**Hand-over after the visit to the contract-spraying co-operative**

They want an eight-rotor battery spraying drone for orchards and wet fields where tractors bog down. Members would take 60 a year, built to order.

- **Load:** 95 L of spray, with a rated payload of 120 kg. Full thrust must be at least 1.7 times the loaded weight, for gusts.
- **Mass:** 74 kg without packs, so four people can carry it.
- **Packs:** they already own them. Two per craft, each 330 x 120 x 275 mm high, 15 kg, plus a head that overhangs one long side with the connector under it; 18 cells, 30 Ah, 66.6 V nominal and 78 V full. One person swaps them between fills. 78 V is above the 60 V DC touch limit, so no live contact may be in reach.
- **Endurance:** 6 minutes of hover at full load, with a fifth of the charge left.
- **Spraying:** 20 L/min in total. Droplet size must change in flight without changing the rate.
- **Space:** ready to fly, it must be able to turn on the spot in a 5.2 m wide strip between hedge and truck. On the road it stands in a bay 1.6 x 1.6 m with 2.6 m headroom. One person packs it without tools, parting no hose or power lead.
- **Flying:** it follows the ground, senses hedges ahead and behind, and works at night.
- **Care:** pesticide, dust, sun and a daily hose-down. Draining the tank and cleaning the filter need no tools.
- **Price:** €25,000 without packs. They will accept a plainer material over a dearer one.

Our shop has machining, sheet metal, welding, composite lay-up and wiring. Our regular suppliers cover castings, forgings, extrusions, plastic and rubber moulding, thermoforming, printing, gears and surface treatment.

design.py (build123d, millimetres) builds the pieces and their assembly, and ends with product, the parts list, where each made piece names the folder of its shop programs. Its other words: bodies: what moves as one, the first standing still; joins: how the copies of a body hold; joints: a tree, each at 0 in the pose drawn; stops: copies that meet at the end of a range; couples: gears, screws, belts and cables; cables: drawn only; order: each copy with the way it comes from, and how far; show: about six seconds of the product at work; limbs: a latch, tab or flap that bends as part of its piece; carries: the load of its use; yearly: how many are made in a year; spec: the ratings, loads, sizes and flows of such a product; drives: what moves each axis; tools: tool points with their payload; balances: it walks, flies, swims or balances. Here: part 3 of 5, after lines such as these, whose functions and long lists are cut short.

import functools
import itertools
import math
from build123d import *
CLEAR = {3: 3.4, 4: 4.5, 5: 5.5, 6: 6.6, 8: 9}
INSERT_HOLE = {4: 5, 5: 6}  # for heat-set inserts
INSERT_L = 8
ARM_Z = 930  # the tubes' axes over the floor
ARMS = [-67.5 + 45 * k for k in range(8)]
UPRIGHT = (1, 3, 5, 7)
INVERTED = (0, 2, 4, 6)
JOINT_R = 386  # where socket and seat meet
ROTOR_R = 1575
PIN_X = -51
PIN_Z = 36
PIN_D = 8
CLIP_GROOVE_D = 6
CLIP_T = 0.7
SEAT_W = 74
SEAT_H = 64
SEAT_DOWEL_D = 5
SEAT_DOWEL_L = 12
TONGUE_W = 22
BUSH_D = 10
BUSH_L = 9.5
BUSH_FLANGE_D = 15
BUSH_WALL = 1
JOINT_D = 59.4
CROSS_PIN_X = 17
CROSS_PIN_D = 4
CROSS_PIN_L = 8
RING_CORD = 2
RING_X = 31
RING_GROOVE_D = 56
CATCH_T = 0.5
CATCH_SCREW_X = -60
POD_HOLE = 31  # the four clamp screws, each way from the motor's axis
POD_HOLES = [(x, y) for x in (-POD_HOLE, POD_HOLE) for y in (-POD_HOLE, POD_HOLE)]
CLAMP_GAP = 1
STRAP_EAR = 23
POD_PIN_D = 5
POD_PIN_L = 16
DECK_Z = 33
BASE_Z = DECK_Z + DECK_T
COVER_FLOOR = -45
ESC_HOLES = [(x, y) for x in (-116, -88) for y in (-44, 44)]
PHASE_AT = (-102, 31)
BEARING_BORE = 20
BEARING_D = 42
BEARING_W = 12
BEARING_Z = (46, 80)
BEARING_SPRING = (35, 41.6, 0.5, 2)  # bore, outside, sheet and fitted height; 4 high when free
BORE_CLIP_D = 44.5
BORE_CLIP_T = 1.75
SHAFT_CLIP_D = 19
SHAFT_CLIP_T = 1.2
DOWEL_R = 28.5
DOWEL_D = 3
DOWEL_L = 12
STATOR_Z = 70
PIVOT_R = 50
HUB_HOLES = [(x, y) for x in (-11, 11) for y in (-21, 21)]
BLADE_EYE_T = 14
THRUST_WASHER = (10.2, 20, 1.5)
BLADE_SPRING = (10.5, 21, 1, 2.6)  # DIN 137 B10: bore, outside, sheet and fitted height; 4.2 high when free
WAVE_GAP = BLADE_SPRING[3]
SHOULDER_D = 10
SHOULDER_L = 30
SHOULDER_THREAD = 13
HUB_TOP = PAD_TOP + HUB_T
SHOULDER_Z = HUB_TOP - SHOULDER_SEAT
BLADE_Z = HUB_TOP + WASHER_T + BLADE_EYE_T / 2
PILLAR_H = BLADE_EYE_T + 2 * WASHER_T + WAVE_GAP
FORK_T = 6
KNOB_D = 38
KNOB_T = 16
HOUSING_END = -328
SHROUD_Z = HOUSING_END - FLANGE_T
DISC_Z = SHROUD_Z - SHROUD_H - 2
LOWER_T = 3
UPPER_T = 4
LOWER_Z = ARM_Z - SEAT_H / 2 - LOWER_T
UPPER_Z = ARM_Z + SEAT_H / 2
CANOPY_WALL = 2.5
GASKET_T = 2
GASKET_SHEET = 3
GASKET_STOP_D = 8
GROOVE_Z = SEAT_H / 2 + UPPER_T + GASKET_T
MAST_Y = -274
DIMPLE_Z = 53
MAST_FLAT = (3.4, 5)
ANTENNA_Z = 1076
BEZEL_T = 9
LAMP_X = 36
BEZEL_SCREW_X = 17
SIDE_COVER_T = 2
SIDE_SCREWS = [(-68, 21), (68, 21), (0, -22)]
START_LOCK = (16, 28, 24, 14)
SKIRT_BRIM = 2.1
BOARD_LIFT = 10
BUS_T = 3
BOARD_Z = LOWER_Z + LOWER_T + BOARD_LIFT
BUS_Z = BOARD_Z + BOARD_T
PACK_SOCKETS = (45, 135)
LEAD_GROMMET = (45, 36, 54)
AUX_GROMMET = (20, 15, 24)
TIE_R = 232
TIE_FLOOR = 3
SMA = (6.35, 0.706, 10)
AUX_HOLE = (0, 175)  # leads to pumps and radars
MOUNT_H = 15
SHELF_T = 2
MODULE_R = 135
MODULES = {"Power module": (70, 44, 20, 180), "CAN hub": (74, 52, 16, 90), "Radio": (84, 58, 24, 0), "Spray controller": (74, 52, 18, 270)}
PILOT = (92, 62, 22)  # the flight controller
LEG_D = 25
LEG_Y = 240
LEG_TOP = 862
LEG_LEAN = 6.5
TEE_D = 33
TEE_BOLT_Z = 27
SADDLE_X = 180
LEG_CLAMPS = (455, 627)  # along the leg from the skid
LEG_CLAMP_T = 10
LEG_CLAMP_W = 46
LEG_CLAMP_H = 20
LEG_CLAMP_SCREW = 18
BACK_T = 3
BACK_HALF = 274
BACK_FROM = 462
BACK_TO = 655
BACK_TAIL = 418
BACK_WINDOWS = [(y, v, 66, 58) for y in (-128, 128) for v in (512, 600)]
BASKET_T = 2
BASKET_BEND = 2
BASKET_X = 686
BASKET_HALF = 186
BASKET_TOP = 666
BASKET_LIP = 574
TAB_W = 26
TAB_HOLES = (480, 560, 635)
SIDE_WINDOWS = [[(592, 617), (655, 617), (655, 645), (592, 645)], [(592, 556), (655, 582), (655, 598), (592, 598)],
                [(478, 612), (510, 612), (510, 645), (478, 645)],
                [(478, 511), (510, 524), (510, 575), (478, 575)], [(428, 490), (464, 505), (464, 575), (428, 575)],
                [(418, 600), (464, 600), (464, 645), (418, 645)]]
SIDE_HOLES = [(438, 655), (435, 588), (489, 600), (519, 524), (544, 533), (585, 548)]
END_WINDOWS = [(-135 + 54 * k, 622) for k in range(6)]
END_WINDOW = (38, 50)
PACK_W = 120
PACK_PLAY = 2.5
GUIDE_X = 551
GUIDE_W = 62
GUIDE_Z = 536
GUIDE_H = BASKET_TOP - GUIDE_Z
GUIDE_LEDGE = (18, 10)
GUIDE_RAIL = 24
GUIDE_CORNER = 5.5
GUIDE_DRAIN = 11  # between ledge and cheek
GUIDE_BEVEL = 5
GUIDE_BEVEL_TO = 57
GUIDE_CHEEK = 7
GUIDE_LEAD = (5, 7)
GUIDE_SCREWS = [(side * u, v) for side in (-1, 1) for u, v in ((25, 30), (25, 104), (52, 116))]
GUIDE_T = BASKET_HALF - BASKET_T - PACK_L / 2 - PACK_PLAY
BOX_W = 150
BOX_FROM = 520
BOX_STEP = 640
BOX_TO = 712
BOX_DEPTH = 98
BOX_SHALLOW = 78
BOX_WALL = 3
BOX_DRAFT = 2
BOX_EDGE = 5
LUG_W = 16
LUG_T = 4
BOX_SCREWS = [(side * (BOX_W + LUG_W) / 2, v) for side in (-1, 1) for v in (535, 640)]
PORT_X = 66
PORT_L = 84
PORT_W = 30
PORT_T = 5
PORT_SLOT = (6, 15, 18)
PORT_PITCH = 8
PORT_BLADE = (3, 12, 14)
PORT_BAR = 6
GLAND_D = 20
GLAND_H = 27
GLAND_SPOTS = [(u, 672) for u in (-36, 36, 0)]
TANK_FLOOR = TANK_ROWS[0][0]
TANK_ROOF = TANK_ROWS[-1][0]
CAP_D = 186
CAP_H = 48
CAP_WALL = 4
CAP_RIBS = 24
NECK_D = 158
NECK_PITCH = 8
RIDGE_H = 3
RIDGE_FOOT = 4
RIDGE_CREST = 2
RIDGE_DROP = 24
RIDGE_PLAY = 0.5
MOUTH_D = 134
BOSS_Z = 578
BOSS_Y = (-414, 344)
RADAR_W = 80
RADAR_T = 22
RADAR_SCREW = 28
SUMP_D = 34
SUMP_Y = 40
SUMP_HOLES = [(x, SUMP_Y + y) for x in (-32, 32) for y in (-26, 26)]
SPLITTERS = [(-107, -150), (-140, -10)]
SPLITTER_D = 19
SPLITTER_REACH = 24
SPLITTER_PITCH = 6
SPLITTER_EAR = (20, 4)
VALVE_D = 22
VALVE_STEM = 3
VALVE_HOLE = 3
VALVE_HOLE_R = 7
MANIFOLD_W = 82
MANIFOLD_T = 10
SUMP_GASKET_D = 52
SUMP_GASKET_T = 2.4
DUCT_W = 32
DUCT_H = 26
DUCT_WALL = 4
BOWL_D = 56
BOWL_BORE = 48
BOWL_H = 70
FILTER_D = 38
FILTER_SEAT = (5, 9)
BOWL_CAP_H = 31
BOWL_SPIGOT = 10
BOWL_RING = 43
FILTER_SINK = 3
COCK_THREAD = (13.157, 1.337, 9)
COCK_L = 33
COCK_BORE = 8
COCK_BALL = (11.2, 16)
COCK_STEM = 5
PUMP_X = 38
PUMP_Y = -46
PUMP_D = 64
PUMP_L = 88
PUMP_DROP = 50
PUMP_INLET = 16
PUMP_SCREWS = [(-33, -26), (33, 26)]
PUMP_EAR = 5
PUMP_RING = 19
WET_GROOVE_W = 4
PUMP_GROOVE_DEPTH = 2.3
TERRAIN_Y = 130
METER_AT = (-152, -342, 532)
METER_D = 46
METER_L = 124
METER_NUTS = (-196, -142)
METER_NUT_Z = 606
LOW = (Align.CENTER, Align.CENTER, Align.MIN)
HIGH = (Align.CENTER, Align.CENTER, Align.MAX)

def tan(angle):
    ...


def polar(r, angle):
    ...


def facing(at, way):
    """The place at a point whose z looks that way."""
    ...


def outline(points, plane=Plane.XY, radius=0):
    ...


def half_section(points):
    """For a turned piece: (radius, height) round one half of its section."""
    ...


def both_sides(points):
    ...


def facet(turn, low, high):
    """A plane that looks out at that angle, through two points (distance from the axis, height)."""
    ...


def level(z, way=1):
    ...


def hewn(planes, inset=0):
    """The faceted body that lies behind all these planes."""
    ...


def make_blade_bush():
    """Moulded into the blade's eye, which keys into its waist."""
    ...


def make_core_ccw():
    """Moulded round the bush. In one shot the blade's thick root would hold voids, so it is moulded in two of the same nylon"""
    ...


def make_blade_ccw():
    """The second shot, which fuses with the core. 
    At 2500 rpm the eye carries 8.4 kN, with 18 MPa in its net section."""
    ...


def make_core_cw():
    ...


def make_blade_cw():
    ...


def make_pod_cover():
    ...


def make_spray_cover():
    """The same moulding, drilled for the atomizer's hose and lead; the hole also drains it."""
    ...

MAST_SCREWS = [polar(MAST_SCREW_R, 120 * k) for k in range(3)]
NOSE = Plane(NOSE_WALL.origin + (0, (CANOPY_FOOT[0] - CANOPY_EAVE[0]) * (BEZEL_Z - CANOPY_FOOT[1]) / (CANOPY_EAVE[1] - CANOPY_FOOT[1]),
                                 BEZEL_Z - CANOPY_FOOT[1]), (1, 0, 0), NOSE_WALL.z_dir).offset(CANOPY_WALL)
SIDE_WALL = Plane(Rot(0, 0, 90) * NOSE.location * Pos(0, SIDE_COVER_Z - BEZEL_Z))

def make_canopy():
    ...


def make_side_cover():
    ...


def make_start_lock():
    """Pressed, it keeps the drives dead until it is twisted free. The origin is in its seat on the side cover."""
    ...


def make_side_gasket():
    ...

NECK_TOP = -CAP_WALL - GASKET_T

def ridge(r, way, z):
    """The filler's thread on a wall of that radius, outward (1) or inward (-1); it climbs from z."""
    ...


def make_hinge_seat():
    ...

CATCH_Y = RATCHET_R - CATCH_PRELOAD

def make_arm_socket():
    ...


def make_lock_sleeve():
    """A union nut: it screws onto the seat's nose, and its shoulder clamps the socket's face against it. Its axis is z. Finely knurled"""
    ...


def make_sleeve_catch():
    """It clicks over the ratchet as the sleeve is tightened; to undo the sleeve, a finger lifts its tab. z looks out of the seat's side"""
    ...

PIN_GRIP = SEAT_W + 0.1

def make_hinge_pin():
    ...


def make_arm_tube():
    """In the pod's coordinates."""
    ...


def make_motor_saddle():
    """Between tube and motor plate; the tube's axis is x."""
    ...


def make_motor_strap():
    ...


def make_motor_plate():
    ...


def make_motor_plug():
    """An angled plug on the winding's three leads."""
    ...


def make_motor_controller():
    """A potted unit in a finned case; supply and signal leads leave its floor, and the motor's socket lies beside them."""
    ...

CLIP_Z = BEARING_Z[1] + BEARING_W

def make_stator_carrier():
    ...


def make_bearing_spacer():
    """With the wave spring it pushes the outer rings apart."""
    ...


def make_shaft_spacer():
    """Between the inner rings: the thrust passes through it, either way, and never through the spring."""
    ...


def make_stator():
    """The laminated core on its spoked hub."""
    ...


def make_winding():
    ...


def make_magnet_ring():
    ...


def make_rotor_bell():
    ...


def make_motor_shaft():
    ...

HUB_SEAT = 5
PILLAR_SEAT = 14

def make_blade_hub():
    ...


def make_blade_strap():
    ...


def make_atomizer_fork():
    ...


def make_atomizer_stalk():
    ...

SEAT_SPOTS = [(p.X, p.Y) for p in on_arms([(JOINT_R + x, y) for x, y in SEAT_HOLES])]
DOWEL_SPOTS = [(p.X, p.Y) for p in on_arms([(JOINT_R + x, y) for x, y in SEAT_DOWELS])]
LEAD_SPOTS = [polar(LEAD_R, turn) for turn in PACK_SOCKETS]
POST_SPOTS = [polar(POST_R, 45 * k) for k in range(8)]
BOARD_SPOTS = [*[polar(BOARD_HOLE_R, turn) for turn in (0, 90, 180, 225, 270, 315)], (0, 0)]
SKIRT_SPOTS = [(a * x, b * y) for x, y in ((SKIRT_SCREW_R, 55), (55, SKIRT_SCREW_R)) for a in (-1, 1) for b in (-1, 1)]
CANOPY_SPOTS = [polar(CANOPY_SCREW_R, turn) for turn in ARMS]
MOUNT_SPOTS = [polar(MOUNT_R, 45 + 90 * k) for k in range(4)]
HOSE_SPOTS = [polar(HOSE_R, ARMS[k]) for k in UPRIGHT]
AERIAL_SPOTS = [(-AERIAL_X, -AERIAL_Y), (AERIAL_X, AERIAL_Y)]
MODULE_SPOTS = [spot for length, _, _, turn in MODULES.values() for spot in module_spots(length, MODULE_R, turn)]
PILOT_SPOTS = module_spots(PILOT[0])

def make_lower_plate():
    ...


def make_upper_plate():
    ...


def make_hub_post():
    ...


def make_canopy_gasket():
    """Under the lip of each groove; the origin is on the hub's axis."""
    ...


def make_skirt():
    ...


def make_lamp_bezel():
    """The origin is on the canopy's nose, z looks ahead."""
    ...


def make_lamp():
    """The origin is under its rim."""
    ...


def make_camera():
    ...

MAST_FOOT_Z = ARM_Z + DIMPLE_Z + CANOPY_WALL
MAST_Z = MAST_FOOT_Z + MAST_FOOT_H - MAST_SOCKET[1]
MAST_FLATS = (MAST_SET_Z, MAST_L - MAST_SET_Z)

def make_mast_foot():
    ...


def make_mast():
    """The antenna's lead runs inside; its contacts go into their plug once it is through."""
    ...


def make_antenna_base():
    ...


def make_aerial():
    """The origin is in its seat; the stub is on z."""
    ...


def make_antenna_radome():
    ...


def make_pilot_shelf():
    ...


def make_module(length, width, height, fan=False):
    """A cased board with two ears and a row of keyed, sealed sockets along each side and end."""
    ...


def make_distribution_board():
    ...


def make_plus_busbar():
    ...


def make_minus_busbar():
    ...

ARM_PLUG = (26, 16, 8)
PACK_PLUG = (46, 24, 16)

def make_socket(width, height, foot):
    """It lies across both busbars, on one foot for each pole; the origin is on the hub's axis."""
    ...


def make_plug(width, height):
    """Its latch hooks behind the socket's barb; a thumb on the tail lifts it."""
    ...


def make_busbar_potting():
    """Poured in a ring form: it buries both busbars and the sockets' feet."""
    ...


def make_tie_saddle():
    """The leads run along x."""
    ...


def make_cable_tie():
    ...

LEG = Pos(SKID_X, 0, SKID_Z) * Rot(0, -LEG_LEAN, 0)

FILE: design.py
def leg_clamp(back, hole):
    """Half a collar, with its back's corners (across, out); the leg's axis is z."""
    with BuildPart() as half:
        with BuildSketch():
            add(outline([(x, y) for y, x in both_sides([(LEG_CLAMP_W / 2, CLAMP_GAP / 2), *back])]))
            Circle(LEG_D / 2, mode=Mode.SUBTRACT)
        extrude(amount=LEG_CLAMP_T / 2, both=True)
        with Locations(*[facing((0, y, 0), (1, 0, 0)) for y in (-LEG_CLAMP_SCREW, LEG_CLAMP_SCREW)]):
            Hole(hole / 2)
    return half.part


def make_tray_saddle():
    return leg_clamp([(LEG_CLAMP_W / 2, LEG_CLAMP_H)], CLEAR[5])


def make_tray_strap():
    return leg_clamp([(LEG_CLAMP_W / 2, 9), (7, 17)], 5)


# ======== Battery tray, as it stands on the +x side

BACK = Plane(LEG * Pos(LEG_CLAMP_H, 0, 0) * Plane.YZ.location)  # x along the skid, y up the leg, z outward
BACK_FACE = BACK.offset(BACK_T)
CLAMP_SPOTS = [(y + side * LEG_CLAMP_SCREW, v) for y in (-LEG_Y, LEG_Y) for v in LEG_CLAMPS for side in (-1, 1)]
TAB_SPOTS = [(side * (BASKET_HALF + TAB_W / 2 + 2), v) for side in (-1, 1) for v in TAB_HOLES]


def make_tray_back():
    with BuildPart() as back:
        with BuildSketch():
            add(outline(both_sides([(BACK_HALF - 74, BACK_FROM), (BACK_HALF - 58, BACK_FROM - 22), (BACK_HALF, BACK_TAIL), (BACK_HALF, BACK_TO - 16),
                                    (BACK_HALF - 16, BACK_TO),
                                    (BOX_W / 2 + LUG_W, BACK_TO), (BOX_W / 2, BACK_TO + LUG_W), (BOX_W / 2, BOX_TO)]), radius=5))
            for y, v, w, h in BACK_WINDOWS:
                with Locations((y, v)):
                    RectangleRounded(w, h, 6, mode=Mode.SUBTRACT)
            with Locations(*CLAMP_SPOTS, *TAB_SPOTS):
                Circle(CLEAR[5] / 2, mode=Mode.SUBTRACT)
            with Locations(*BOX_SCREWS):
                Circle(CLEAR[4] / 2, mode=Mode.SUBTRACT)
            with Locations(*GLAND_SPOTS):
                Circle(GLAND_D / 2 + 0.15, mode=Mode.SUBTRACT)
        extrude(amount=BACK_T)
    return back.part


BASKET_R = BASKET_BEND + BASKET_T
TAB_FROM = BACK_FROM + 2
TAB_TO = BACK_TO - 6
GUIDE_SPOTS = [(GUIDE_X + u, GUIDE_Z + v) for u, v in GUIDE_SCREWS]


def basket_side():
    """The flat of the front and rear wall, between its bends: x outward, y up."""
    low, high = (BACK_FACE.from_local_coords((0, v, BASKET_R)) for v in (TAB_FROM, TAB_TO))
    with BuildSketch() as side:
        add(outline([(low.X, low.Z), (low.X + 26, low.Z), (BASKET_X - BASKET_R - 8, BASKET_LIP), (BASKET_X - BASKET_R, BASKET_LIP),
                     (BASKET_X - BASKET_R, BASKET_TOP), (high.X + 8, BASKET_TOP), (high.X, high.Z)]))
        for window in SIDE_WINDOWS:
            add(outline(window, radius=4), mode=Mode.SUBTRACT)
        with Locations((GUIDE_X, GUIDE_Z + 67)):
            RectangleRounded(28, 76, 4, mode=Mode.SUBTRACT)
        with Locations(*GUIDE_SPOTS, *SIDE_HOLES):
            Circle(CLEAR[4] / 2, mode=Mode.SUBTRACT)
    return side.sketch


def basket_end():
    """The flat of the outer wall: x along the skid, y up."""
    with BuildSketch() as end:
        with Locations((0, BASKET_LIP)):
            Rectangle(2 * (BASKET_HALF - BASKET_R), BASKET_TOP - BASKET_LIP, align=(Align.CENTER, Align.MIN))
        with Locations(*END_WINDOWS):
            RectangleRounded(*END_WINDOW, 4, mode=Mode.SUBTRACT)
    return end.sketch


def bend(plane, length):
    """A quarter bend about the plane's z, from its x round to its y."""
    with BuildPart(plane) as quarter:
        Cylinder(BASKET_R, length, 90, align=None)
        Cylinder(BASKET_BEND, length, align=LOW, mode=Mode.SUBTRACT)
    return quarter.part


def make_tray_basket():
    with BuildPart() as basket:
        extrude(Plane.XZ.offset(-BASKET_HALF) * basket_side(), BASKET_T, dir=(0, -1, 0))
        add(bend(Plane((BASKET_X - BASKET_R, BASKET_HALF - BASKET_R, BASKET_LIP)), BASKET_TOP - BASKET_LIP))
        heel = BACK_FACE.from_local_coords((BASKET_HALF + BASKET_BEND, TAB_FROM, BASKET_R))
        add(bend(Plane(heel, -BACK.z_dir, BACK.y_dir), TAB_TO - TAB_FROM))
        with BuildSketch(BACK_FACE):
            with Locations((BASKET_HALF + BASKET_BEND, TAB_FROM)):
                Rectangle(TAB_W - BASKET_BEND, TAB_TO - TAB_FROM, align=(Align.MIN, Align.MIN))
            with Locations(*TAB_SPOTS):
                Circle(CLEAR[5] / 2, mode=Mode.SUBTRACT)
        extrude(amount=BASKET_T)
        mirror(about=Plane.XZ)
        extrude(Plane.YZ.offset(BASKET_X) * basket_end(), BASKET_T, dir=(-1, 0, 0))
    return basket.part


def make_pack_guide():
    """z looks into the tray. Cheeks on two rails lead the pack down to the ledge, and its own latch catches in the upper pocket"""
    half, (across, down), standing = PACK_W / 2 + PACK_PLAY, GUIDE_LEAD, (Align.CENTER, Align.MIN)
    rails = (0, GUIDE_H - GUIDE_RAIL)
    with BuildPart() as guide:
        with BuildSketch() as plan:
            Rectangle(GUIDE_W, GUIDE_H, align=standing)
            with Locations(*[(0, low) for low in rails]):
                Rectangle(2 * (half + GUIDE_CHEEK), GUIDE_RAIL, align=standing)
            fillet(plan.vertices().filter_by_position(Axis.X, -half, half), GUIDE_CORNER)
        extrude(amount=GUIDE_T)
        with BuildSketch():
            for low in rails:
                high = low + GUIDE_RAIL
                add(outline([(half, low), (half + GUIDE_CHEEK, low), (half + GUIDE_CHEEK, high), (half + across, high), (half, high - down)]))
            mirror(about=Plane.YZ)
            Rectangle(2 * (half - GUIDE_DRAIN), GUIDE_LEDGE[1], align=standing)
        extrude(amount=GUIDE_T + GUIDE_LEDGE[0])
        with BuildSketch(Plane.XY.offset(GUIDE_T)):
            with Locations((0, 40), (0, 90)):
                RectangleRounded(34, 44, GUIDE_CORNER)
        extrude(amount=4 - GUIDE_T, mode=Mode.SUBTRACT)
        with BuildSketch(Plane.XY.offset(GUIDE_T)):
            with Locations((0, GUIDE_H + 1)):
                SlotCenterToCenter(2 * GUIDE_BEVEL_TO, 2 * (GUIDE_BEVEL + 1))
        extrude(amount=-GUIDE_BEVEL - 0.5, taper=45, mode=Mode.SUBTRACT)
        with Locations(*GUIDE_SCREWS):
            Hole(INSERT_HOLE[4] / 2)
    return guide.part


BOX_LID = Plane((0, BOX_TO, 0), (1, 0, 0), (0, 1, tan(LEG_LEAN)))
PORT = Plane(BOX_LID.from_local_coords((0, -PORT_X)), BOX_LID.x_dir, BOX_LID.z_dir)


def box_body(inset=0):
    walls = [BOX_LID, facet(-90, (-BOX_FROM, 0), (-BOX_FROM - BOX_DEPTH * tan(BOX_DRAFT), BOX_DEPTH)),
             *[facet(turn, (BOX_W / 2, 0), (BOX_W / 2 - BOX_DEPTH * tan(BOX_DRAFT), BOX_DEPTH)) for turn in (0, 180)]]
    with BuildPart() as body:
        add(hewn([*walls, facet(-90, (-BOX_FROM, BOX_SHALLOW), (-BOX_STEP, BOX_DEPTH)), level(BOX_DEPTH), level(-inset, -1)], inset))
        fillet(body.edges().filter_by(lambda edge: edge.center().Z > 1), BOX_EDGE - inset)
    return body.part


def port_way(length):
    """The slot in the lid, drawn out along y."""
    with BuildPart() as slot:
        with BuildSketch(Plane(PORT.origin - (0, 2 * BOX_WALL, 0), (1, 0, 0), (0, 1, 0))):
            SlotOverall(PORT_L - 7, PORT_W - 7)
        extrude(amount=length)
    return slot.part


def make_connector_box():
    """In the tray back's coordinates, z from its own rim. The pack's head overhangs it and plugs in from above."""
    with BuildPart() as box:
        add(box_body())
        with BuildSketch():
            with Locations(*[(0, v) for _, v in BOX_SCREWS[:2]]):
                SlotCenterToCenter(BOX_W + LUG_W, LUG_W)
        extrude(amount=LUG_T, taper=BOX_DRAFT)
        add(box_body(BOX_WALL), mode=Mode.SUBTRACT)
        add(port_way(4 * BOX_WALL), mode=Mode.SUBTRACT)
        with Locations(*BOX_SCREWS):
            Hole(CLEAR[4] / 2)
    return box.part


def make_box_gasket():
    with BuildPart() as gasket:
        with BuildSketch():
            with Locations((0, (BOX_FROM + BOX_TO) / 2)):
                RectangleRounded(BOX_W, BOX_TO - BOX_FROM, BOX_EDGE)
                RectangleRounded(BOX_W - 4 * BOX_WALL, BOX_TO - BOX_FROM - 4 * BOX_WALL, 1, mode=Mode.SUBTRACT)
        extrude(amount=GASKET_SHEET)
    return gasket.part


POLES = [Pos(side * 2.5 * PORT_PITCH, 0, PORT_T - PORT_SLOT[2]) for side in (-1, 1)]


def make_pack_port():
    """The blade connector that the pack's head lands on; the pilot pins stand between the poles."""
    with BuildPart() as port:
        with BuildSketch():
            SlotOverall(PORT_L, PORT_W)
        extrude(amount=PORT_T)
        chamfer(port.edges().group_by(Axis.Z)[-1], PACK_PLAY)
        with BuildSketch():
            SlotOverall(PORT_L - 8.1, PORT_W - 8.1)
        extrude(amount=-50)
        with Locations((0, 0, PORT_T - PORT_SLOT[2])):
            with GridLocations(PORT_PITCH, 1, 8, 1):
                Box(*PORT_SLOT, align=LOW, mode=Mode.SUBTRACT)
            with GridLocations(PORT_PITCH, 1, 2, 1):
                Cylinder(1, PORT_BLADE[2] / 2, align=LOW)
        with Locations(*POLES):
            add(make_pack_contacts(), mode=Mode.SUBTRACT)
    return port.part


def make_pack_contacts():
    """One pole: three blades on a bar that is moulded into the port."""
    with BuildPart() as blades:
        Box(3 * PORT_PITCH, PORT_BLADE[1], PORT_BAR, align=HIGH)
        with GridLocations(PORT_PITCH, 1, 3, 1):
            Box(*PORT_BLADE, align=LOW)
    return blades.part


# ======== What the tank carries

def make_filler_cap():
    """The origin is in the middle of its top."""
    rim, bore = CAP_D / 2 - 5, NECK_D / 2 + RIDGE_H + RIDGE_PLAY
    with BuildPart() as cap:
        revolve(half_section([(0, 0), (rim - 5, 0), (rim, -5), (rim, -CAP_H), (bore + 1, -CAP_H), (bore, 1 - CAP_H), (bore, -CAP_WALL - 2),
                              (bore - 2, -CAP_WALL), (0, -CAP_WALL)]))
        add(ridge(bore, -1, NECK_TOP - RIDGE_DROP - (RIDGE_FOOT + RIDGE_CREST) / 2))
        with PolarLocations(rim - 2, CAP_RIBS):
            add(extrude(outline([(0, -7), (7, -16), (7, -CAP_H), (0, -CAP_H)], Plane.XZ), 5.5, both=True, mode=Mode.PRIVATE))
        Hole(VALVE_STEM / 2)
        with PolarLocations(VALVE_HOLE_R, 6):
            Hole(VALVE_HOLE / 2)
    return cap.part


def make_cap_valve():
    """An umbrella under the cap's air holes: it lets air in and no liquid out."""
    stem = VALVE_STEM / 2
    with BuildPart() as valve:
        revolve(half_section([(0, 2), (1, 2), (stem + 0.6, 0), (stem, 0), (stem, -CAP_WALL), (VALVE_D / 2, -CAP_WALL), (VALVE_D / 2, -CAP_WALL - 0.5),
                              (0, -CAP_WALL - 2)]))
    return valve.part


def make_cap_seal():
    with BuildPart() as seal:
        Cylinder(NECK_D / 2 + 1, GASKET_SHEET, align=HIGH)
        Hole(MOUTH_D / 2 + 4)
    return seal.part


def make_filler_strainer():
    """It hangs by its rim on the neck, inside the cap's seal."""
    with BuildPart() as basket:
        revolve(half_section([(MOUTH_D / 2 + 3.5, 1.2), (MOUTH_D / 2 + 3.5, 0), (MOUTH_D / 2 - 0.5, 0), (MOUTH_D / 2 - 8, -70), (0, -70), (0, -68),
                              (MOUTH_D / 2 - 10, -68), (MOUTH_D / 2 - 2.5, 1.2)]))
        with Locations((0, 0, -68)):
            with PolarLocations(36, 36):
                Box(44, 1.5, 6, mode=Mode.SUBTRACT)
    return basket.part


PUMP_SPOTS = [(side * (PUMP_X + x), PUMP_Y + side * y) for side in (1, -1) for x, y in PUMP_SCREWS]
TERRAIN_SPOTS = [(x, TERRAIN_Y) for x in (-RADAR_SCREW, RADAR_SCREW)]
FILTER_H = BOWL_H - BOWL_SPIGOT + FILTER_SINK - FILTER_SEAT[0]


def make_sump_gasket():
    with BuildPart() as gasket:
        Cylinder(SUMP_GASKET_D / 2, GASKET_SHEET, align=LOW)
        Hole(SUMP_D / 2 + 2)
    return gasket.part


def make_sump_filter():
    """The liquid comes in at the top and leaves by the slots, so the dirt stays inside, over the drain."""
    with BuildPart() as sieve:
        Cylinder(FILTER_D / 2, FILTER_H, align=LOW)
        chamfer(sieve.edges().filter_by(GeomType.CIRCLE), 1)
        Hole(SUMP_D / 2)
        with Locations((0, 0, 0.29 * FILTER_H), (0, 0, 0.71 * FILTER_H)):
            with PolarLocations(FILTER_D / 2, 40):
                Box(8, 1, 0.38 * FILTER_H, mode=Mode.SUBTRACT)
    return sieve.part


def pump_foot(width):
    with BuildSketch() as foot:
        SlotCenterPoint((0, 0), PUMP_SCREWS[1], width)
    return foot.sketch

def make_sump_manifold():
    """Under the tank's outlet: it holds the filter and leads to both pumps. The origin is in its top face."""
    inlets, way = [(-PUMP_X, PUMP_Y), (PUMP_X, PUMP_Y)], DUCT_W - 2 * DUCT_WALL
    with BuildPart() as manifold:
        with BuildSketch():
            with Locations((0, SUMP_Y)):
                RectangleRounded(MANIFOLD_W, MANIFOLD_W, 11)
                Rectangle(DUCT_W, TERRAIN_Y - SUMP_Y, align=(Align.CENTER, Align.MIN))
            with Locations((0, TERRAIN_Y)):
                SlotCenterToCenter(2 * RADAR_SCREW, 20)
        extrude(amount=-MANIFOLD_T)
        with BuildSketch():
            with Locations((0, PUMP_Y)):
                SlotCenterToCenter(2 * PUMP_X, DUCT_W)
                Rectangle(DUCT_W, SUMP_Y - PUMP_Y, align=(Align.CENTER, Align.MIN))
            with Locations(*inlets):
                add(pump_foot(13))
        extrude(amount=-DUCT_H)
        with Locations((0, SUMP_Y)):
            Cylinder(BOWL_D / 2, BOWL_H, align=HIGH)
            add(ridge(BOWL_D / 2, 1, NECK_PITCH - BOWL_H))
        with BuildSketch(Plane.XY.offset(-FILTER_SEAT[0])):
            with Locations((0, PUMP_Y)):
                SlotCenterToCenter(2 * PUMP_X, way)
                Rectangle(way, SUMP_Y - PUMP_Y - FILTER_D / 2 - 2.5, align=(Align.CENTER, Align.MIN))
        extrude(amount=FILTER_SEAT[0] + DUCT_WALL + 1 - DUCT_H, mode=Mode.SUBTRACT)
        with Locations(*[(x, y, -DUCT_H) for x, y in PUMP_SPOTS]):
            Cylinder(6, INSERT_L + 4, align=LOW)
        with Locations(*MANIFOLD_NUTS):
            Hole(INSERT_HOLE[5] / 2, INSERT_L + 1)
        with Locations(*SUMP_HOLES):
            Hole(CLEAR[6] / 2, MANIFOLD_T)
        with Locations((0, SUMP_Y)):
            CounterBoreHole(SUMP_D / 2, SUMP_GASKET_D / 2 + 0.5, SUMP_GASKET_T)
        with Locations((0, SUMP_Y, -BOWL_H)):
            Hole(FILTER_D / 2 + 0.3, BOWL_H - FILTER_SEAT[0])
            Hole(BOWL_BORE / 2, BOWL_H - FILTER_SEAT[1])
            Cone(BOWL_BORE / 2 + 1, BOWL_BORE / 2, 2, align=LOW, mode=Mode.SUBTRACT)
        with Locations(*[(x, y, -DUCT_H) for x, y in inlets]):
            Hole(PUMP_INLET / 2, DUCT_H / 2)
            add(make_ring(PUMP_RING, PUMP_RING + 2 * WET_GROOVE_W, PUMP_GROOVE_DEPTH), mode=Mode.SUBTRACT)
    return manifold.part


MANIFOLD_NUTS = [facing((x, y, -depth), (0, 0, -1)) for spots, depth in ((PUMP_SPOTS, DUCT_H), (TERRAIN_SPOTS, MANIFOLD_T)) for x, y in spots]


def make_filter_cap():
    """Screwed on by hand; the filter comes out with it. The origin is where the bowl's mouth stops it."""
    bore, spigot = BOWL_D / 2 + RIDGE_H + RIDGE_PLAY, BOWL_BORE / 2 - 0.3
    with BuildPart() as cap:
        revolve(half_section([(0, -CAP_WALL), (bore + CAP_WALL, -CAP_WALL), (bore + CAP_WALL, BOWL_CAP_H), (bore + 1, BOWL_CAP_H),
                              (bore, BOWL_CAP_H - 1), (bore, 0), (spigot, 0), (spigot, BOWL_SPIGOT), (0, BOWL_SPIGOT)]))
        add(ridge(bore, -1, NECK_PITCH + (RIDGE_FOOT + RIDGE_CREST) / 2))
        with Locations((0, 0, -CAP_WALL)):
            with PolarLocations(bore + CAP_WALL, 12):
                Cylinder(2.5, BOWL_CAP_H, align=LOW)
        with Locations((0, 0, BOWL_SPIGOT / 2 - WET_GROOVE_W / 2)):
            add(make_ring(BOWL_RING, BOWL_BORE, WET_GROOVE_W), mode=Mode.SUBTRACT)
        with Locations((0, 0, BOWL_SPIGOT)):
            CounterBoreHole((COCK_THREAD[0] - COCK_THREAD[1]) / 2, FILTER_D / 2 + 0.2, FILTER_SINK)  # printed at the core size, then tapped
    return cap.part


def make_drain_cock():
    """The origin is in its seat, and z runs to the outlet."""
    (d, _, male), (ball, centre) = COCK_THREAD, COCK_BALL
    with BuildPart() as body:
        extrude(hexagon(20), COCK_L)
        Cylinder(d / 2, male, align=HIGH)
        with Locations(facing((0, 0, centre), (0, 1, 0))):
            Cylinder(COCK_STEM, 16, align=LOW)
            Cylinder(COCK_STEM / 2 + 0.1, 16, align=LOW, mode=Mode.SUBTRACT)
            Sphere(ball / 2 + 0.15, mode=Mode.SUBTRACT)
        Hole(COCK_BORE / 2)
    return body.part


def make_drain_handle():
    """With its ball, shut; z runs up the stem."""
    with BuildPart() as handle:
        Sphere(COCK_BALL[0] / 2)
        Cylinder(COCK_STEM / 2, 17, align=LOW)
        with Locations(facing((0, 0, 0), (0, 1, 0))):
            Hole(COCK_BORE / 2)
        with BuildSketch(Plane.XY.offset(16.3)):
            Circle(COCK_STEM)
            SlotOverall(24, 5.5, rotation=90)
        extrude(amount=10)
    return handle.part


def make_hose_splitter():
    """One 12 mm push-in port toward -y, two of 8 mm toward +y; it lies on z = 0."""
    axis = facing((0, 0, SPLITTER_D / 2), (0, 1, 0))
    branches = [Pos(x, -4) * axis for x in (-SPLITTER_PITCH, SPLITTER_PITCH)]
    with BuildPart() as fitting:
        with BuildSketch():
            SlotCenterPoint((SPLITTER_EAR[0] / 2, 0), (SPLITTER_EAR[0], 0), 12)
        extrude(amount=SPLITTER_EAR[1])
        with Locations((SPLITTER_EAR[0], 0)):
            Hole(CLEAR[5] / 2)
        with Locations(axis):
            Cylinder(SPLITTER_D / 2 - 0.3, SPLITTER_REACH, align=HIGH)
        with Locations(*branches):
            Cylinder(6.5, SPLITTER_REACH + 4, align=LOW)
        with Locations(axis):
            Cylinder(5, SPLITTER_REACH, align=HIGH, mode=Mode.SUBTRACT)
        with Locations(*[branch * Pos(0, 0, 2) for branch in branches]):
            Cylinder(3, SPLITTER_REACH + 2, align=LOW, mode=Mode.SUBTRACT)
    return fitting.part


PUMP_OUTLET = Plane((20, 0, -PUMP_DROP - 16), z_dir=(3, 0, 5))
PUMP_PORT = 58


def make_pump():
    """The origin is in its foot, on the inlet; the outlet, a 12 mm push-in port, looks up, leaning toward +x."""
    axis = facing((0, 0, -PUMP_DROP), (0, 1, 0))
    with BuildPart() as pump:
        with Locations(axis):
            Cylinder(PUMP_D / 2 - 4, PUMP_L)
            chamfer(pump.edges().filter_by(GeomType.CIRCLE), 4)
            Cylinder(PUMP_D / 2, 36)
        Cylinder(DUCT_W / 2 - 1, PUMP_DROP - 24, align=HIGH)
        extrude(pump_foot(13), -PUMP_EAR)
        with Locations(PUMP_OUTLET):
            Cylinder(8.5, PUMP_PORT, align=LOW)
            Cylinder(5, PUMP_PORT, align=LOW, mode=Mode.SUBTRACT)
        with Locations(axis):
            Cylinder(27, 22, mode=Mode.SUBTRACT)
            Cylinder(4.05, PUMP_L - 12, mode=Mode.SUBTRACT)
        Hole(PUMP_INLET / 2, PUMP_DROP - 15)
        with Locations(*PUMP_SCREWS):
            Hole(CLEAR[5] / 2, PUMP_EAR)
    return pump.part


def make_impeller():
    with BuildPart(Plane.XZ.shift_origin((0, 0, -PUMP_DROP))) as impeller:
        Cylinder(4, PUMP_L - 12.2)
        with PolarLocations(12, 6):
            Box(22, 2, 18)
    return impeller.part


METER_PORTS = (27, 45)
METER_PORT_H = 32
METER_SCREWS = (-40, -4)
METER_BACK = 25
BRACKET_T = 3


def make_flowmeter():
    """Two channels, from the ports below to those above; its back lies toward +y."""
    with BuildPart() as meter:
        with Locations(facing((0, 0, 0), (1, 0, 0))):
            Cylinder(METER_D / 2 - 4, METER_L)
            chamfer(meter.edges().filter_by(GeomType.CIRCLE), 3)
            with Locations((0, 0, -40), (0, 0, 36)):
                Cylinder(METER_D / 2, 36)
        with Locations((sum(METER_SCREWS) / 2, METER_BACK)):
            Box(56, METER_BACK, 22, align=(Align.CENTER, Align.MAX, Align.CENTER))
        with Locations(*[(x, 0) for x in METER_PORTS]):
            Cylinder(8.5, 2 * METER_PORT_H)
            Hole(5)
        with Locations(*[facing((x, METER_BACK, 0), (0, 1, 0)) for x in METER_SCREWS]):
            Hole(2, 10)
    return meter.part


def make_meter_bracket():
    """x along the meter, y up from its axis."""
    (left, right), high = (x - METER_AT[0] for x in METER_NUTS), METER_NUT_Z - METER_AT[2]
    with BuildPart() as bracket:
        with BuildSketch():
            add(outline([(left - 8, -10), (right + 4, -10), (right + 9, high + 9), (right - 9, high + 9), (right - 14, 16), (left + 14, 16),
                         (left + 9, high + 9), (left - 9, high + 9)], radius=4))
            with Locations((left, high), (right, high)):
                Circle(CLEAR[5] / 2, mode=Mode.SUBTRACT)
            with Locations(*[(x, 0) for x in METER_SCREWS]):
                Circle(CLEAR[4] / 2, mode=Mode.SUBTRACT)
        extrude(amount=BRACKET_T)
    return bracket.part


RADAR_SEAT = 6


def make_radar():
    with BuildPart() as radar:
        with BuildSketch():
            RectangleRounded(RADAR_W, RADAR_W, 12)
        extrude(amount=RADAR_T)
        fillet(radar.edges().group_by(Axis.Z)[-1], 4)
        with Locations(facing((0, -RADAR_W / 2, RADAR_T / 2), (0, -1, 0))):
            Cylinder(5, 14, align=LOW)
        with Locations((-RADAR_SCREW, 0, RADAR_T), (RADAR_SCREW, 0, RADAR_T)):
            CounterBoreHole(CLEAR[5] / 2, 4.6, RADAR_T - RADAR_SEAT)
    return radar.part


# ======== Standard parts

def hexagon(across, z=0):
    with BuildSketch(Plane.XY.offset(z)) as flats:
        RegularPolygon(across / 2, 6, major_radius=False)
    return flats.sketch


def make_cap_screw(size, length):
    """ISO 4762"""
    head, key = {3: (5.5, 2.5), 4: (7, 3), 5: (8.5, 4), 6: (10, 5), 8: (13, 6)}[size]
    with BuildPart() as screw:
        Cylinder(head / 2, size, align=LOW)
        Cylinder(size / 2, length, align=HIGH)
        extrude(hexagon(key, size), -0.55 * size, mode=Mode.SUBTRACT)
    return screw.part


def make_hanger_bolt():
    """ISO 4017 M8 x 16"""
    with BuildPart() as bolt:
        extrude(hexagon(13), 5.3)
        Cylinder(4, 16, align=HIGH)
    return bolt.part


def make_button_screw(size, length):
    """ISO 7380"""
    head, high, key = {3: (5.7, 1.65, 2), 4: (7.6, 2.2, 2.5), 5: (9.5, 2.75, 3)}[size]
    with BuildPart() as screw:
        revolve(half_section([(0, -length), (size / 2, -length), (size / 2, 0), (head / 2, 0), (head / 2, 0.15 * high), (0.38 * head, 0.65 * high),
                              (0.22 * head, high), (0, high)]))
        extrude(hexagon(key, high), -0.7 * high, mode=Mode.SUBTRACT)
    return screw.part


def make_tapping_screw(size, length):
    """ISO 7049"""
    head, high = 1.9 * size, 0.83 * size
    with BuildPart() as screw:
        revolve(half_section([(0, -length), (0.1 * size, -length), (size / 2, 0.8 * size - length), (size / 2, 0), (head / 2, 0),
                              (head / 2, 0.55 * high), (0.33 * head, high), (0, high)]))
        with Locations((0, 0, high)):
            with PolarLocations(0, 2, angular_range=180):
                Box(size, 0.22 * size, high, mode=Mode.SUBTRACT)
    return screw.part


def make_set_screw():
    """ISO 4026 M3 x 4"""
    with BuildPart() as screw:
        Cylinder(1.5, 4, align=HIGH)
        chamfer(screw.edges().group_by(Axis.Z)[0], 0.5)
        extrude(hexagon(1.5), -2, mode=Mode.SUBTRACT)
    return screw.part


def make_carriage_bolt():
    """DIN 603 M8 x 55"""
    with BuildPart() as bolt:
        with BuildSketch(Plane.XZ):
            with BuildLine():
                Polyline((0, 4.5), (0, -55), (4, -55), (4, -33), (3.6, -33), (3.6, 0), (10, 0))
                TangentArc((0, 4.5), (10, 0), tangent=(1, 0))
            make_face()
        revolve()
        Box(8, 8, 5, align=HIGH)
    return bolt.part


def make_nut(size, across, high, insert=0):
    with BuildPart() as nut:
        extrude(hexagon(across), high)
        Cylinder(0.47 * across, high + insert, align=LOW)
        Hole(size / 2)
    return nut.part


def make_bonded_nut():
    with BuildPart() as nut:
        Cylinder(7, 1, align=LOW)
        extrude(hexagon(7), 4.5)
        Hole(2)
    return nut.part


def make_ring(bore, outside, high):
    with BuildPart() as ring:
        Cylinder(outside / 2, high, align=LOW)
        Hole(bore / 2)
    return ring.part


def make_wave_washer(bore, outside, thick, high):
    """Three waves, at their fitted height."""
    wave = lambda d: Edge.make_spline([(*polar(d / 2, a), (high - thick) * (1 + math.cos(math.radians(3 * a))) / 2) for a in range(0, 360, 10)],
                                      periodic=True)
    with BuildPart() as washer:
        extrude(Face.make_surface_from_curves(wave(bore), wave(outside)), thick, dir=(0, 0, 1))
    return washer.part


def make_dowel(d, length):
    with BuildPart() as dowel:
        Cylinder(d / 2, length, align=LOW)
        chamfer(dowel.edges().filter_by(GeomType.CIRCLE), d / 10)
    return dowel.part


def make_clip(bore, outside, thick, gap):
    with BuildPart() as clip:
        add(make_ring(bore, outside, thick))
        Box(gap, outside, 3 * thick, align=(Align.CENTER, Align.MAX, Align.CENTER), mode=Mode.SUBTRACT)
    return clip.part


def make_o_ring(bore, cord=RING_CORD):
    with BuildPart() as ring:
        Torus(bore / 2 + cord / 2, cord / 2)
    return ring.part


def make_grommet(hole, bore, flange):
    """The origin is in the plate's top face."""
    with BuildPart() as grommet:
        with Locations((0, 0, -LOWER_T / 2)):
            Cylinder(flange / 2, LOWER_T + 4)
            Cylinder(flange / 2, LOWER_T, mode=Mode.SUBTRACT)
            Cylinder(hole / 2, LOWER_T)
        Hole(bore / 2)
    return grommet.part


def make_gland():
    """The origin is under its sealing ring."""
    with BuildPart() as gland:
        revolve(half_section([(0, -8), (GLAND_D / 2, -8), (GLAND_D / 2, 0), (12.5, 0), (12.5, 1), (12, 1), (12, GLAND_H - 6), (8, GLAND_H),
                              (0, GLAND_H)]))
        extrude(hexagon(25.1, 1), 5.5)
        extrude(hexagon(25.1, 7.5), 10)
        Hole(6.5)
    return gland.part


def make_hinge_bush():
    with BuildPart() as bush:
        Cylinder(BUSH_FLANGE_D / 2, BUSH_WALL, align=LOW)
        Cylinder(BUSH_D / 2, BUSH_L - BUSH_WALL, align=HIGH)
        Hole(PIN_D / 2)
    return bush.part


def make_blade_bolt():
    """ISO 7379 shoulder screw; the origin is where the shoulder seats."""
    with BuildPart() as screw:
        revolve(half_section([(0, -SHOULDER_THREAD), (4, -SHOULDER_THREAD), (4, -2.8), (3.1, -2.8), (3.1, 0), (SHOULDER_D / 2, 0), (SHOULDER_D / 2, SHOULDER_L),
                              (8, SHOULDER_L), (8, SHOULDER_L + 6.4), (7.4, SHOULDER_L + 7), (0, SHOULDER_L + 7)]))
        extrude(hexagon(5, SHOULDER_L + 7), -4.2, mode=Mode.SUBTRACT)
    return screw.part


def make_heat_insert(size):
    with BuildPart() as insert:
        Cylinder(INSERT_HOLE[size] / 2, INSERT_L, align=HIGH)
        Hole(size / 2)
    return insert.part


def make_rubber_mount():
    with BuildPart() as mount:
        Cylinder(7.5, MOUNT_H, align=LOW)
        with Locations(facing((0, 0, 0), (0, 0, -1)), (0, 0, MOUNT_H)):
            Hole(2, 4.5)
    return mount.part


def make_knob():
    with BuildPart() as knob:
        Cylinder(KNOB_D / 2, KNOB_T, align=LOW)
        chamfer(knob.edges().group_by(Axis.Z)[-1], 3)
        with Locations((0, 0, 5)):
            with PolarLocations(KNOB_D / 2 + 2, 6):
                Cylinder(6, KNOB_T, align=LOW, mode=Mode.SUBTRACT)
        Cylinder(4, KNOB_T - 2.5, align=LOW, mode=Mode.SUBTRACT)
    return knob.part


# ======== Places

def each(places, *inner):
    return [place * more for place in places for more in inner]


def up(x, y, z):
    return Pos(x, y, z)


def down(x, y, z):
    return Pos(x, y, z) * Rot(180, 0, 0)


def at_spots(spots, z, stand=up):
    return [stand(x, y, z) for x, y in spots]


HUB = Pos(0, 0, ARM_Z)
RAYS = [HUB * Rot(0, 0, turn) for turn in ARMS]
HINGES = each(RAYS, Pos(JOINT_R, 0, 0))
CATCHES = each(HINGES, Plane((0, CATCH_Y, 0), (1, 0, 0), (0, 1, 0)).location)
PODS = [ray * Pos(ROTOR_R, 0, 0) * Rot(180 * (k in INVERTED), 0, 0) for k, ray in enumerate(RAYS)]
SPRAYERS = [PODS[k] for k in UPRIGHT]
PLAIN_PODS = [PODS[k] for k in INVERTED]
ROTORS = each(PODS, Rot(0, 0, 90))
SIDES = [Rot(0, 0, 0), Rot(0, 0, 180)]
PIVOT = each(SIDES, Pos(PIVOT_R, 0, 0))
PIVOTS = each(ROTORS, *PIVOT)
UPPER_BLADES = each([ROTORS[k] * pivot for k in UPRIGHT for pivot in PIVOT], up(0, 0, BLADE_Z))
LOWER_BLADES = each([ROTORS[k] * pivot for k in INVERTED for pivot in PIVOT], down(0, 0, BLADE_Z))
CLAMPS = each(PODS, Pos(-POD_HOLE, 0, 0), Pos(POD_HOLE, 0, 0))
HOOPS = [Pos(0, y, 0) for y in (-LEG_Y, LEG_Y)]
LEGS = [side * Pos(0, y, 0) * LEG for side in SIDES for y in (-LEG_Y, LEG_Y)]
SKIDS = each(SIDES, LEG)
SADDLES = [side * Pos(SADDLE_X, y, LEG_TOP) for side in SIDES for y in (-LEG_Y, LEG_Y)]
LEG_COLLARS = each(LEGS, *[Pos(0, 0, v) for v in LEG_CLAMPS])
BACKS = each(SIDES, BACK.location)
BOXES = each(SIDES, BACK_FACE.location)
CASES = each(BOXES, Pos(0, 0, GASKET_T))
GUIDES = each(SIDES, *[Plane((GUIDE_X, side * (BASKET_HALF - BASKET_T), GUIDE_Z), (side, 0, 0), (0, -side, 0)).location for side in (-1, 1)])
TEE_BOLTS = each(LEGS, facing((TEE_D / 2, 0, 0), (1, 0, 0)), facing((TEE_D / 2 - 0.5, 0, TEE_BOLT_Z), (1, 0, 0)))
TEE_NUTS = each(LEGS, facing((-TEE_D / 2, 0, 0), (-1, 0, 0)), facing((0.5 - TEE_D / 2, 0, TEE_BOLT_Z), (-1, 0, 0)))
LOWER_TOP = LOWER_Z + LOWER_T
UPPER_TOP = UPPER_Z + UPPER_T
SHELF_Z = UPPER_TOP + MOUNT_H
ARM_SOCKETS, PACK_PLACES = ([Pos(0, 0, BUS_Z + BUS_T) * Rot(0, 0, turn) for turn in turns] for turns in (ARMS, PACK_SOCKETS))
TIES = each(RAYS, Pos(TIE_R, 0, -SEAT_H / 2))
SPLITTER_PLACES = at_spots(SPLITTERS, TANK_ROOF)
MODULE_PLACES = {name: Rot(0, 0, turn) * Pos(MODULE_R, 0, UPPER_TOP) for name, (_, _, _, turn) in MODULES.items()}
PILOT_PLACE = Pos(0, 0, SHELF_Z + SHELF_T)
BEZEL = HUB * NOSE.location
SIDE_PLACES = each(SIDES, HUB * SIDE_WALL.location)
START_LOCKS = each(SIDE_PLACES, up(0, 0, GASKET_T + SIDE_COVER_T))
MANIFOLD = Pos(0, 0, TANK_FLOOR)
SUMP = MANIFOLD * Pos(0, SUMP_Y, 0)
BOWL_CAP = SUMP * Pos(0, 0, -BOWL_H)
COCK = BOWL_CAP * Pos(0, 0, -CAP_WALL) * Rot(0, 180, 0)
COCK_HANDLE = COCK * Plane((0, 0, COCK_BALL[1]), (0, 0, 1), (0, 1, 0)).location
PUMPS = each([MANIFOLD * Pos(0, PUMP_Y, 0) * side for side in SIDES], Pos(PUMP_X, 0, -DUCT_H))
METER = Pos(METER_AT)
BRACKET = METER * Plane.XZ.offset(-METER_BACK - BRACKET_T).location
RADARS = [*[Plane((0, y, BOSS_Z), (-math.copysign(1, y), 0, 0), (0, y, 0)).location for y in BOSS_Y],
          down(0, TERRAIN_Y, TANK_FLOOR - MANIFOLD_T)]
RADAR_SEATS = each(RADARS, Pos(-RADAR_SCREW, 0, RADAR_SEAT), Pos(RADAR_SCREW, 0, RADAR_SEAT))
FORK_SEATS = each(SPRAYERS, *at_spots([(-POD_HOLE, 0), (POD_HOLE, 0)], COVER_FLOOR - FORK_T, down))
COVER_SEATS = each(PLAIN_PODS, *at_spots([(-POD_HOLE, 0), (POD_HOLE, 0)], COVER_FLOOR, down))
SKIRT_SEATS = at_spots(SKIRT_SPOTS, LOWER_Z - SKIRT_BRIM, down)
CANOPY_SEATS = at_spots(CANOPY_SPOTS, ARM_Z + GROOVE_Z + CANOPY_WALL)
MAST_SEATS = each([Pos(0, MAST_Y, 0)], *at_spots(MAST_SCREWS, ARM_Z + DIMPLE_Z, down))
SUMP_SEATS = each([MANIFOLD], *at_spots(SUMP_HOLES, -MANIFOLD_T, down))
PUMP_SEATS = each([MANIFOLD], *at_spots(PUMP_SPOTS, -DUCT_H - PUMP_EAR, down))
SHROUDS, DISCS, FLANGES = (each(SPRAYERS, Pos(0, 0, z)) for z in (SHROUD_Z, DISC_Z, HOUSING_END))


def copies(places, piece):
    return [place * piece for place in places]


if __name__ == "__main__":
    m4x6, m4x8, m4x10, m4x12, m5x12 = (make_button_screw(*size) for size in ((4, 6), (4, 8), (4, 10), (4, 12), (5, 12)))
    m5x16, lock_nut = make_cap_screw(5, 16), make_nut(5, 8, 4.7, 1.5)
    gasket_stop, large_m4, large_m5 = make_ring(4.3, GASKET_STOP_D, GASKET_T), make_ring(4.3, 12, 1), make_ring(5.3, 15, 1)
    assembly = Compound(children=[
        up(0, 0, LOWER_Z) * make_lower_plate(),  # Lower plate-1
        up(0, 0, UPPER_Z) * make_upper_plate(),  # Upper plate-1
        *copies(at_spots(POST_SPOTS, LOWER_TOP), make_hub_post()),  # Hub post
        *copies(HINGES, make_hinge_seat()),  # Hinge seat
        *copies(at_spots(SEAT_SPOTS + POST_SPOTS, LOWER_Z, down), m5x12),  # Lower hub screw
        *copies(at_spots(SEAT_SPOTS + POST_SPOTS, UPPER_TOP), m5x12),  # Upper hub screw
        *copies(at_spots(DOWEL_SPOTS, LOWER_Z) + at_spots(DOWEL_SPOTS, UPPER_TOP, down), make_dowel(SEAT_DOWEL_D, SEAT_DOWEL_L)),  # Seat dowel
        *copies(at_spots(LEAD_SPOTS, LOWER_TOP), make_grommet(*LEAD_GROMMET)),  # Lead grommet
        up(*AUX_HOLE, LOWER_TOP) * make_grommet(*AUX_GROMMET),  # Signal grommet-1
        *copies(at_spots(HOSE_SPOTS, LOWER_TOP), make_grommet(*AUX_GROMMET)),  # Hose grommet
        up(0, 0, LOWER_Z) * make_skirt(),  # Skirt-1
        *copies(SKIRT_SEATS, make_ring(3.2, 7, 0.5)),  # Skirt washer
        *copies(each(SKIRT_SEATS, up(0, 0, 0.5)), make_button_screw(3, 6)),  # Skirt screw
        *copies(each(RAYS, up(0, 0, GROOVE_Z - GASKET_T)), make_canopy_gasket()),  # Canopy gasket
        *copies(at_spots(CANOPY_SPOTS, UPPER_TOP), gasket_stop),  # Canopy spacer
        HUB * make_canopy(),  # Canopy-1
        *copies(CANOPY_SEATS, large_m4),  # Canopy washer
        *copies(each(CANOPY_SEATS, up(0, 0, 1)), m4x10),  # Canopy screw
        BEZEL * make_lamp_bezel(),  # Lamp bezel-1
        *copies([BEZEL * up(x, 0, BEZEL_T - 2.5) for x in (-LAMP_X, LAMP_X)], make_lamp()),  # Lamp
        BEZEL * up(0, 0, BEZEL_T - 2.5) * make_camera(),  # Camera-1
        *copies([BEZEL * down(x, 0, -CANOPY_WALL) for x in (-BEZEL_SCREW_X, BEZEL_SCREW_X)], make_tapping_screw(2.9, 9.5)),  # Bezel screw
        *copies(SIDE_PLACES, make_side_gasket()),  # Side gasket
        *copies(each(SIDE_PLACES, *at_spots(SIDE_SCREWS, 0)), gasket_stop),  # Side spacer
        *copies(each(SIDE_PLACES, up(0, 0, GASKET_T)), make_side_cover()),  # Side cover
        *copies(each(SIDE_PLACES, *at_spots(SIDE_SCREWS, GASKET_T + SIDE_COVER_T)), m4x12),  # Side screw
        *copies(each(SIDE_PLACES, *at_spots(SIDE_SCREWS, -CANOPY_WALL, down)), make_bonded_nut()),  # Side nut
        *copies(START_LOCKS, make_start_lock()),  # Start lock
        *copies(each(SIDE_PLACES, down(0, 0, GASKET_T)), make_nut(START_LOCK[0], 19, 3)),  # Start lock nut
        up(0, MAST_Y, MAST_FOOT_Z) * make_mast_foot(),  # Mast foot-1
        up(0, MAST_Y, MAST_Z) * make_mast(),  # Mast-1
        *copies(MAST_SEATS, make_ring(3.2, 7, 0.5)),  # Mast washer
        *copies(each(MAST_SEATS, up(0, 0, 0.5)), make_button_screw(3, 8)),  # Mast screw
        *copies([facing((0, MAST_Y - MAST_FLAT[0] - 4, MAST_Z + z), (0, -1, 0)) for z in MAST_FLATS], make_set_screw()),  # Mast set screw
        *copies(at_spots(AERIAL_SPOTS, LOWER_Z - SKIRT_BRIM, down), make_aerial()),  # Radio aerial
        *copies(at_spots(AERIAL_SPOTS, LOWER_TOP), make_nut(SMA[0], 8, 2)),  # Aerial nut
        up(0, MAST_Y, ANTENNA_Z) * make_antenna_base(),  # Antenna-1
        up(0, MAST_Y, ANTENNA_Z) * make_antenna_radome(),  # Antenna radome-1
        *copies(at_spots(BOARD_SPOTS, LOWER_TOP), make_nut(4, 7, BOARD_LIFT)),  # Board standoff
        *copies(at_spots(BOARD_SPOTS, LOWER_Z, down), m4x8),  # Standoff screw
        up(0, 0, BOARD_Z) * make_distribution_board(),  # Distribution board-1
        *copies(at_spots(BOARD_SPOTS, BUS_Z), m4x6),  # Board screw
        up(0, 0, BUS_Z) * make_plus_busbar(),  # Plus busbar-1
        up(0, 0, BUS_Z) * make_minus_busbar(),  # Minus busbar-1
        *copies(ARM_SOCKETS, make_socket(*ARM_PLUG)),  # Arm outlet
        *copies(ARM_SOCKETS, make_plug(*ARM_PLUG[:2])),  # Arm plug
        *copies(PACK_PLACES, make_socket(*PACK_PLUG)),  # Pack inlet
        *copies(PACK_PLACES, make_plug(*PACK_PLUG[:2])),  # Pack plug
        up(0, 0, BUS_Z) * make_busbar_potting(),  # Busbar potting-1
        *copies(TIES, make_tie_saddle()),  # Tie saddle
        *copies(each(TIES, up(0, 0, TIE_FLOOR)), m4x6),  # Tie saddle screw
        *copies(TIES, make_cable_tie()),  # Cable tie
        *copies(at_spots(MOUNT_SPOTS, UPPER_TOP), make_rubber_mount()),  # Rubber mount
        *copies(at_spots(MOUNT_SPOTS, UPPER_Z, down), m4x8),  # Mount screw
        up(0, 0, SHELF_Z) * make_pilot_shelf(),  # Controller shelf-1
        *copies(at_spots(MOUNT_SPOTS, SHELF_Z + SHELF_T), m4x6),  # Shelf screw
        PILOT_PLACE * make_module(*PILOT),  # Flight controller-1
        *copies(at_spots(PILOT_SPOTS, SHELF_Z + SHELF_T + 3), m4x12),  # Flight controller screw
        *copies(at_spots(PILOT_SPOTS, SHELF_Z, down), make_nut(4, 7, 3.2, 1.8)),  # Flight controller nut
        MODULE_PLACES["Power module"] * make_module(*MODULES["Power module"][:3]),  # Power module-1
        MODULE_PLACES["CAN hub"] * make_module(*MODULES["CAN hub"][:3]),  # CAN hub-1
        MODULE_PLACES["Radio"] * make_module(*MODULES["Radio"][:3], fan=True),  # Radio-1
        MODULE_PLACES["Spray controller"] * make_module(*MODULES["Spray controller"][:3]),  # Spray controller-1
        *copies(at_spots(MODULE_SPOTS, UPPER_TOP + 3), m4x8),  # Module screw

        *copies(HINGES, make_arm_socket()),  # Arm socket
        *copies(each(HINGES, *[facing((PIN_X, side * TONGUE_W / 2, PIN_Z), (0, side, 0)) for side in (-1, 1)]), make_hinge_bush()),  # Hinge bush
        *copies(each(HINGES, facing((PIN_X, SEAT_W / 2, PIN_Z), (0, 1, 0))), make_hinge_pin()),  # Hinge pin
        *copies(each(HINGES, Plane((PIN_X, SEAT_W / 2 - PIN_GRIP, PIN_Z), (1, 0, 0), (0, -1, 0)).location), make_clip(CLIP_GROOVE_D, 12, CLIP_T, 5.2)),  # Pin clip
        *copies(each(HINGES, Rot(0, 90, 0)), make_lock_sleeve()),  # Lock sleeve
        *copies(each(HINGES, Pos(RING_X, 0, 0) * Rot(0, 90, 0)), make_o_ring(RING_GROOVE_D)),  # Sleeve ring
        *copies(CATCHES, make_sleeve_catch()),  # Sleeve catch
        *copies(each(CATCHES, up(CATCH_SCREW_X, 0, CATCH_T)), make_button_screw(3, 6)),  # Catch screw
        *copies(each(HINGES, *[facing((CROSS_PIN_X, side * (JOINT_D / 2 - 0.2), 0), (0, -side, 0)) for side in (-1, 1)]), make_dowel(CROSS_PIN_D, CROSS_PIN_L)),  # Cross pin
        *copies(PODS, make_arm_tube()),  # Arm tube
        *copies(CLAMPS, make_motor_saddle()),  # Motor saddle
        *copies(each(CLAMPS, down(0, 0, BASE_Z - 0.5)), make_dowel(POD_PIN_D, POD_PIN_L)),  # Pod pin
        *copies(CLAMPS, make_motor_strap()),  # Motor strap
        *copies(each(PODS, *at_spots(POD_HOLES, -STRAP_EAR, down)), make_cap_screw(5, 70)),  # Motor screw
        *copies(each(PODS, up(0, 0, DECK_Z)), make_motor_plate()),  # Motor plate
        *copies(PODS, make_motor_controller()),  # Motor controller
        *copies(each(PODS, up(*PHASE_AT, BASE_Z)), make_motor_plug()),  # Motor plug
        *copies(each(PODS, *at_spots(ESC_HOLES, DECK_Z, down)), m4x12),  # Controller screw
        *copies(PLAIN_PODS, make_pod_cover()),  # Pod cover
        *copies(SPRAYERS, make_spray_cover()),  # Spray pod cover
        *copies(COVER_SEATS, large_m5),  # Cover washer
        *copies(each(COVER_SEATS, up(0, 0, 1)), m5x12),  # Cover screw
        *copies(PODS, make_stator_carrier()),  # Stator carrier
        *copies(each(PODS, up(DOWEL_R, 0, STATOR_Z - DOWEL_L / 2)), make_dowel(DOWEL_D, DOWEL_L)),  # Stator dowel
        *copies(PODS, make_stator()),  # Stator
        *copies(PODS, make_winding()),  # Winding
        *copies(each(PODS, *[up(0, 0, z) for z in BEARING_Z]), make_ring(27.2, BEARING_D, BEARING_W)),  # Bearing outer ring
        *copies(each(PODS, *[up(0, 0, z) for z in BEARING_Z]), make_ring(BEARING_BORE, 27, BEARING_W)),  # Bearing inner ring
        *copies(each(PODS, up(0, 0, BEARING_Z[0] + BEARING_W)), make_bearing_spacer()),  # Bearing spacer
        *copies(each(PODS, up(0, 0, BEARING_Z[1] - BEARING_SPRING[3])), make_wave_washer(*BEARING_SPRING)),  # Bearing spring
        *copies(each(ROTORS, up(0, 0, BEARING_Z[0] + BEARING_W)), make_shaft_spacer()),  # Shaft spacer
        *copies(each(PODS, up(0, 0, CLIP_Z)), make_clip(37, BORE_CLIP_D, BORE_CLIP_T, 7.1)),  # Bore circlip
        *copies(ROTORS, make_motor_shaft()),  # Motor shaft
        *copies(each(ROTORS, up(0, 0, BEARING_Z[0] - SHAFT_CLIP_T)), make_clip(SHAFT_CLIP_D, 24, SHAFT_CLIP_T, 3.6)),  # Shaft circlip
        *copies(ROTORS, make_rotor_bell()),  # Rotor bell
        *copies(ROTORS, make_magnet_ring()),  # Magnet ring
        *copies(ROTORS, make_blade_hub()),  # Blade hub
        *copies(each(ROTORS, *at_spots(HUB_HOLES, HUB_TOP - HUB_SEAT)), make_cap_screw(5, 14)),  # Blade hub screw
        *copies(each(ROTORS, up(0, 0, HUB_TOP + PILLAR_H - PILLAR_SEAT)), make_cap_screw(6, 25)),  # Shaft screw
        *copies(each(ROTORS, up(0, 0, HUB_TOP + PILLAR_H)), make_blade_strap()),  # Blade strap
        *copies(each(PIVOTS, up(0, 0, SHOULDER_Z)), make_blade_bolt()),  # Blade bolt
        *copies(each(PIVOTS, up(0, 0, HUB_TOP), up(0, 0, BLADE_Z + BLADE_EYE_T / 2)), make_ring(*THRUST_WASHER)),  # Blade washer
        *copies(each(PIVOTS, up(0, 0, HUB_TOP + PILLAR_H - WAVE_GAP)), make_wave_washer(*BLADE_SPRING)),  # Wave washer
        *copies(each(PIVOTS, up(0, 0, BLADE_Z)), make_blade_bush()),  # Blade bush
        *copies(UPPER_BLADES, make_core_ccw()),  # Upper blade core
        *copies(LOWER_BLADES, make_core_cw()),  # Lower blade core
        *copies(UPPER_BLADES, make_blade_ccw()),  # Upper blade
        *copies(LOWER_BLADES, make_blade_cw()),  # Lower blade

        *copies(SPRAYERS, make_atomizer_fork()),  # Atomizer fork
        *copies(FORK_SEATS, large_m5),  # Fork washer
        *copies(each(FORK_SEATS, up(0, 0, 1)), make_cap_screw(5, 18)),  # Fork screw
        *copies(SPRAYERS, make_atomizer_stalk()),  # Atomizer stalk
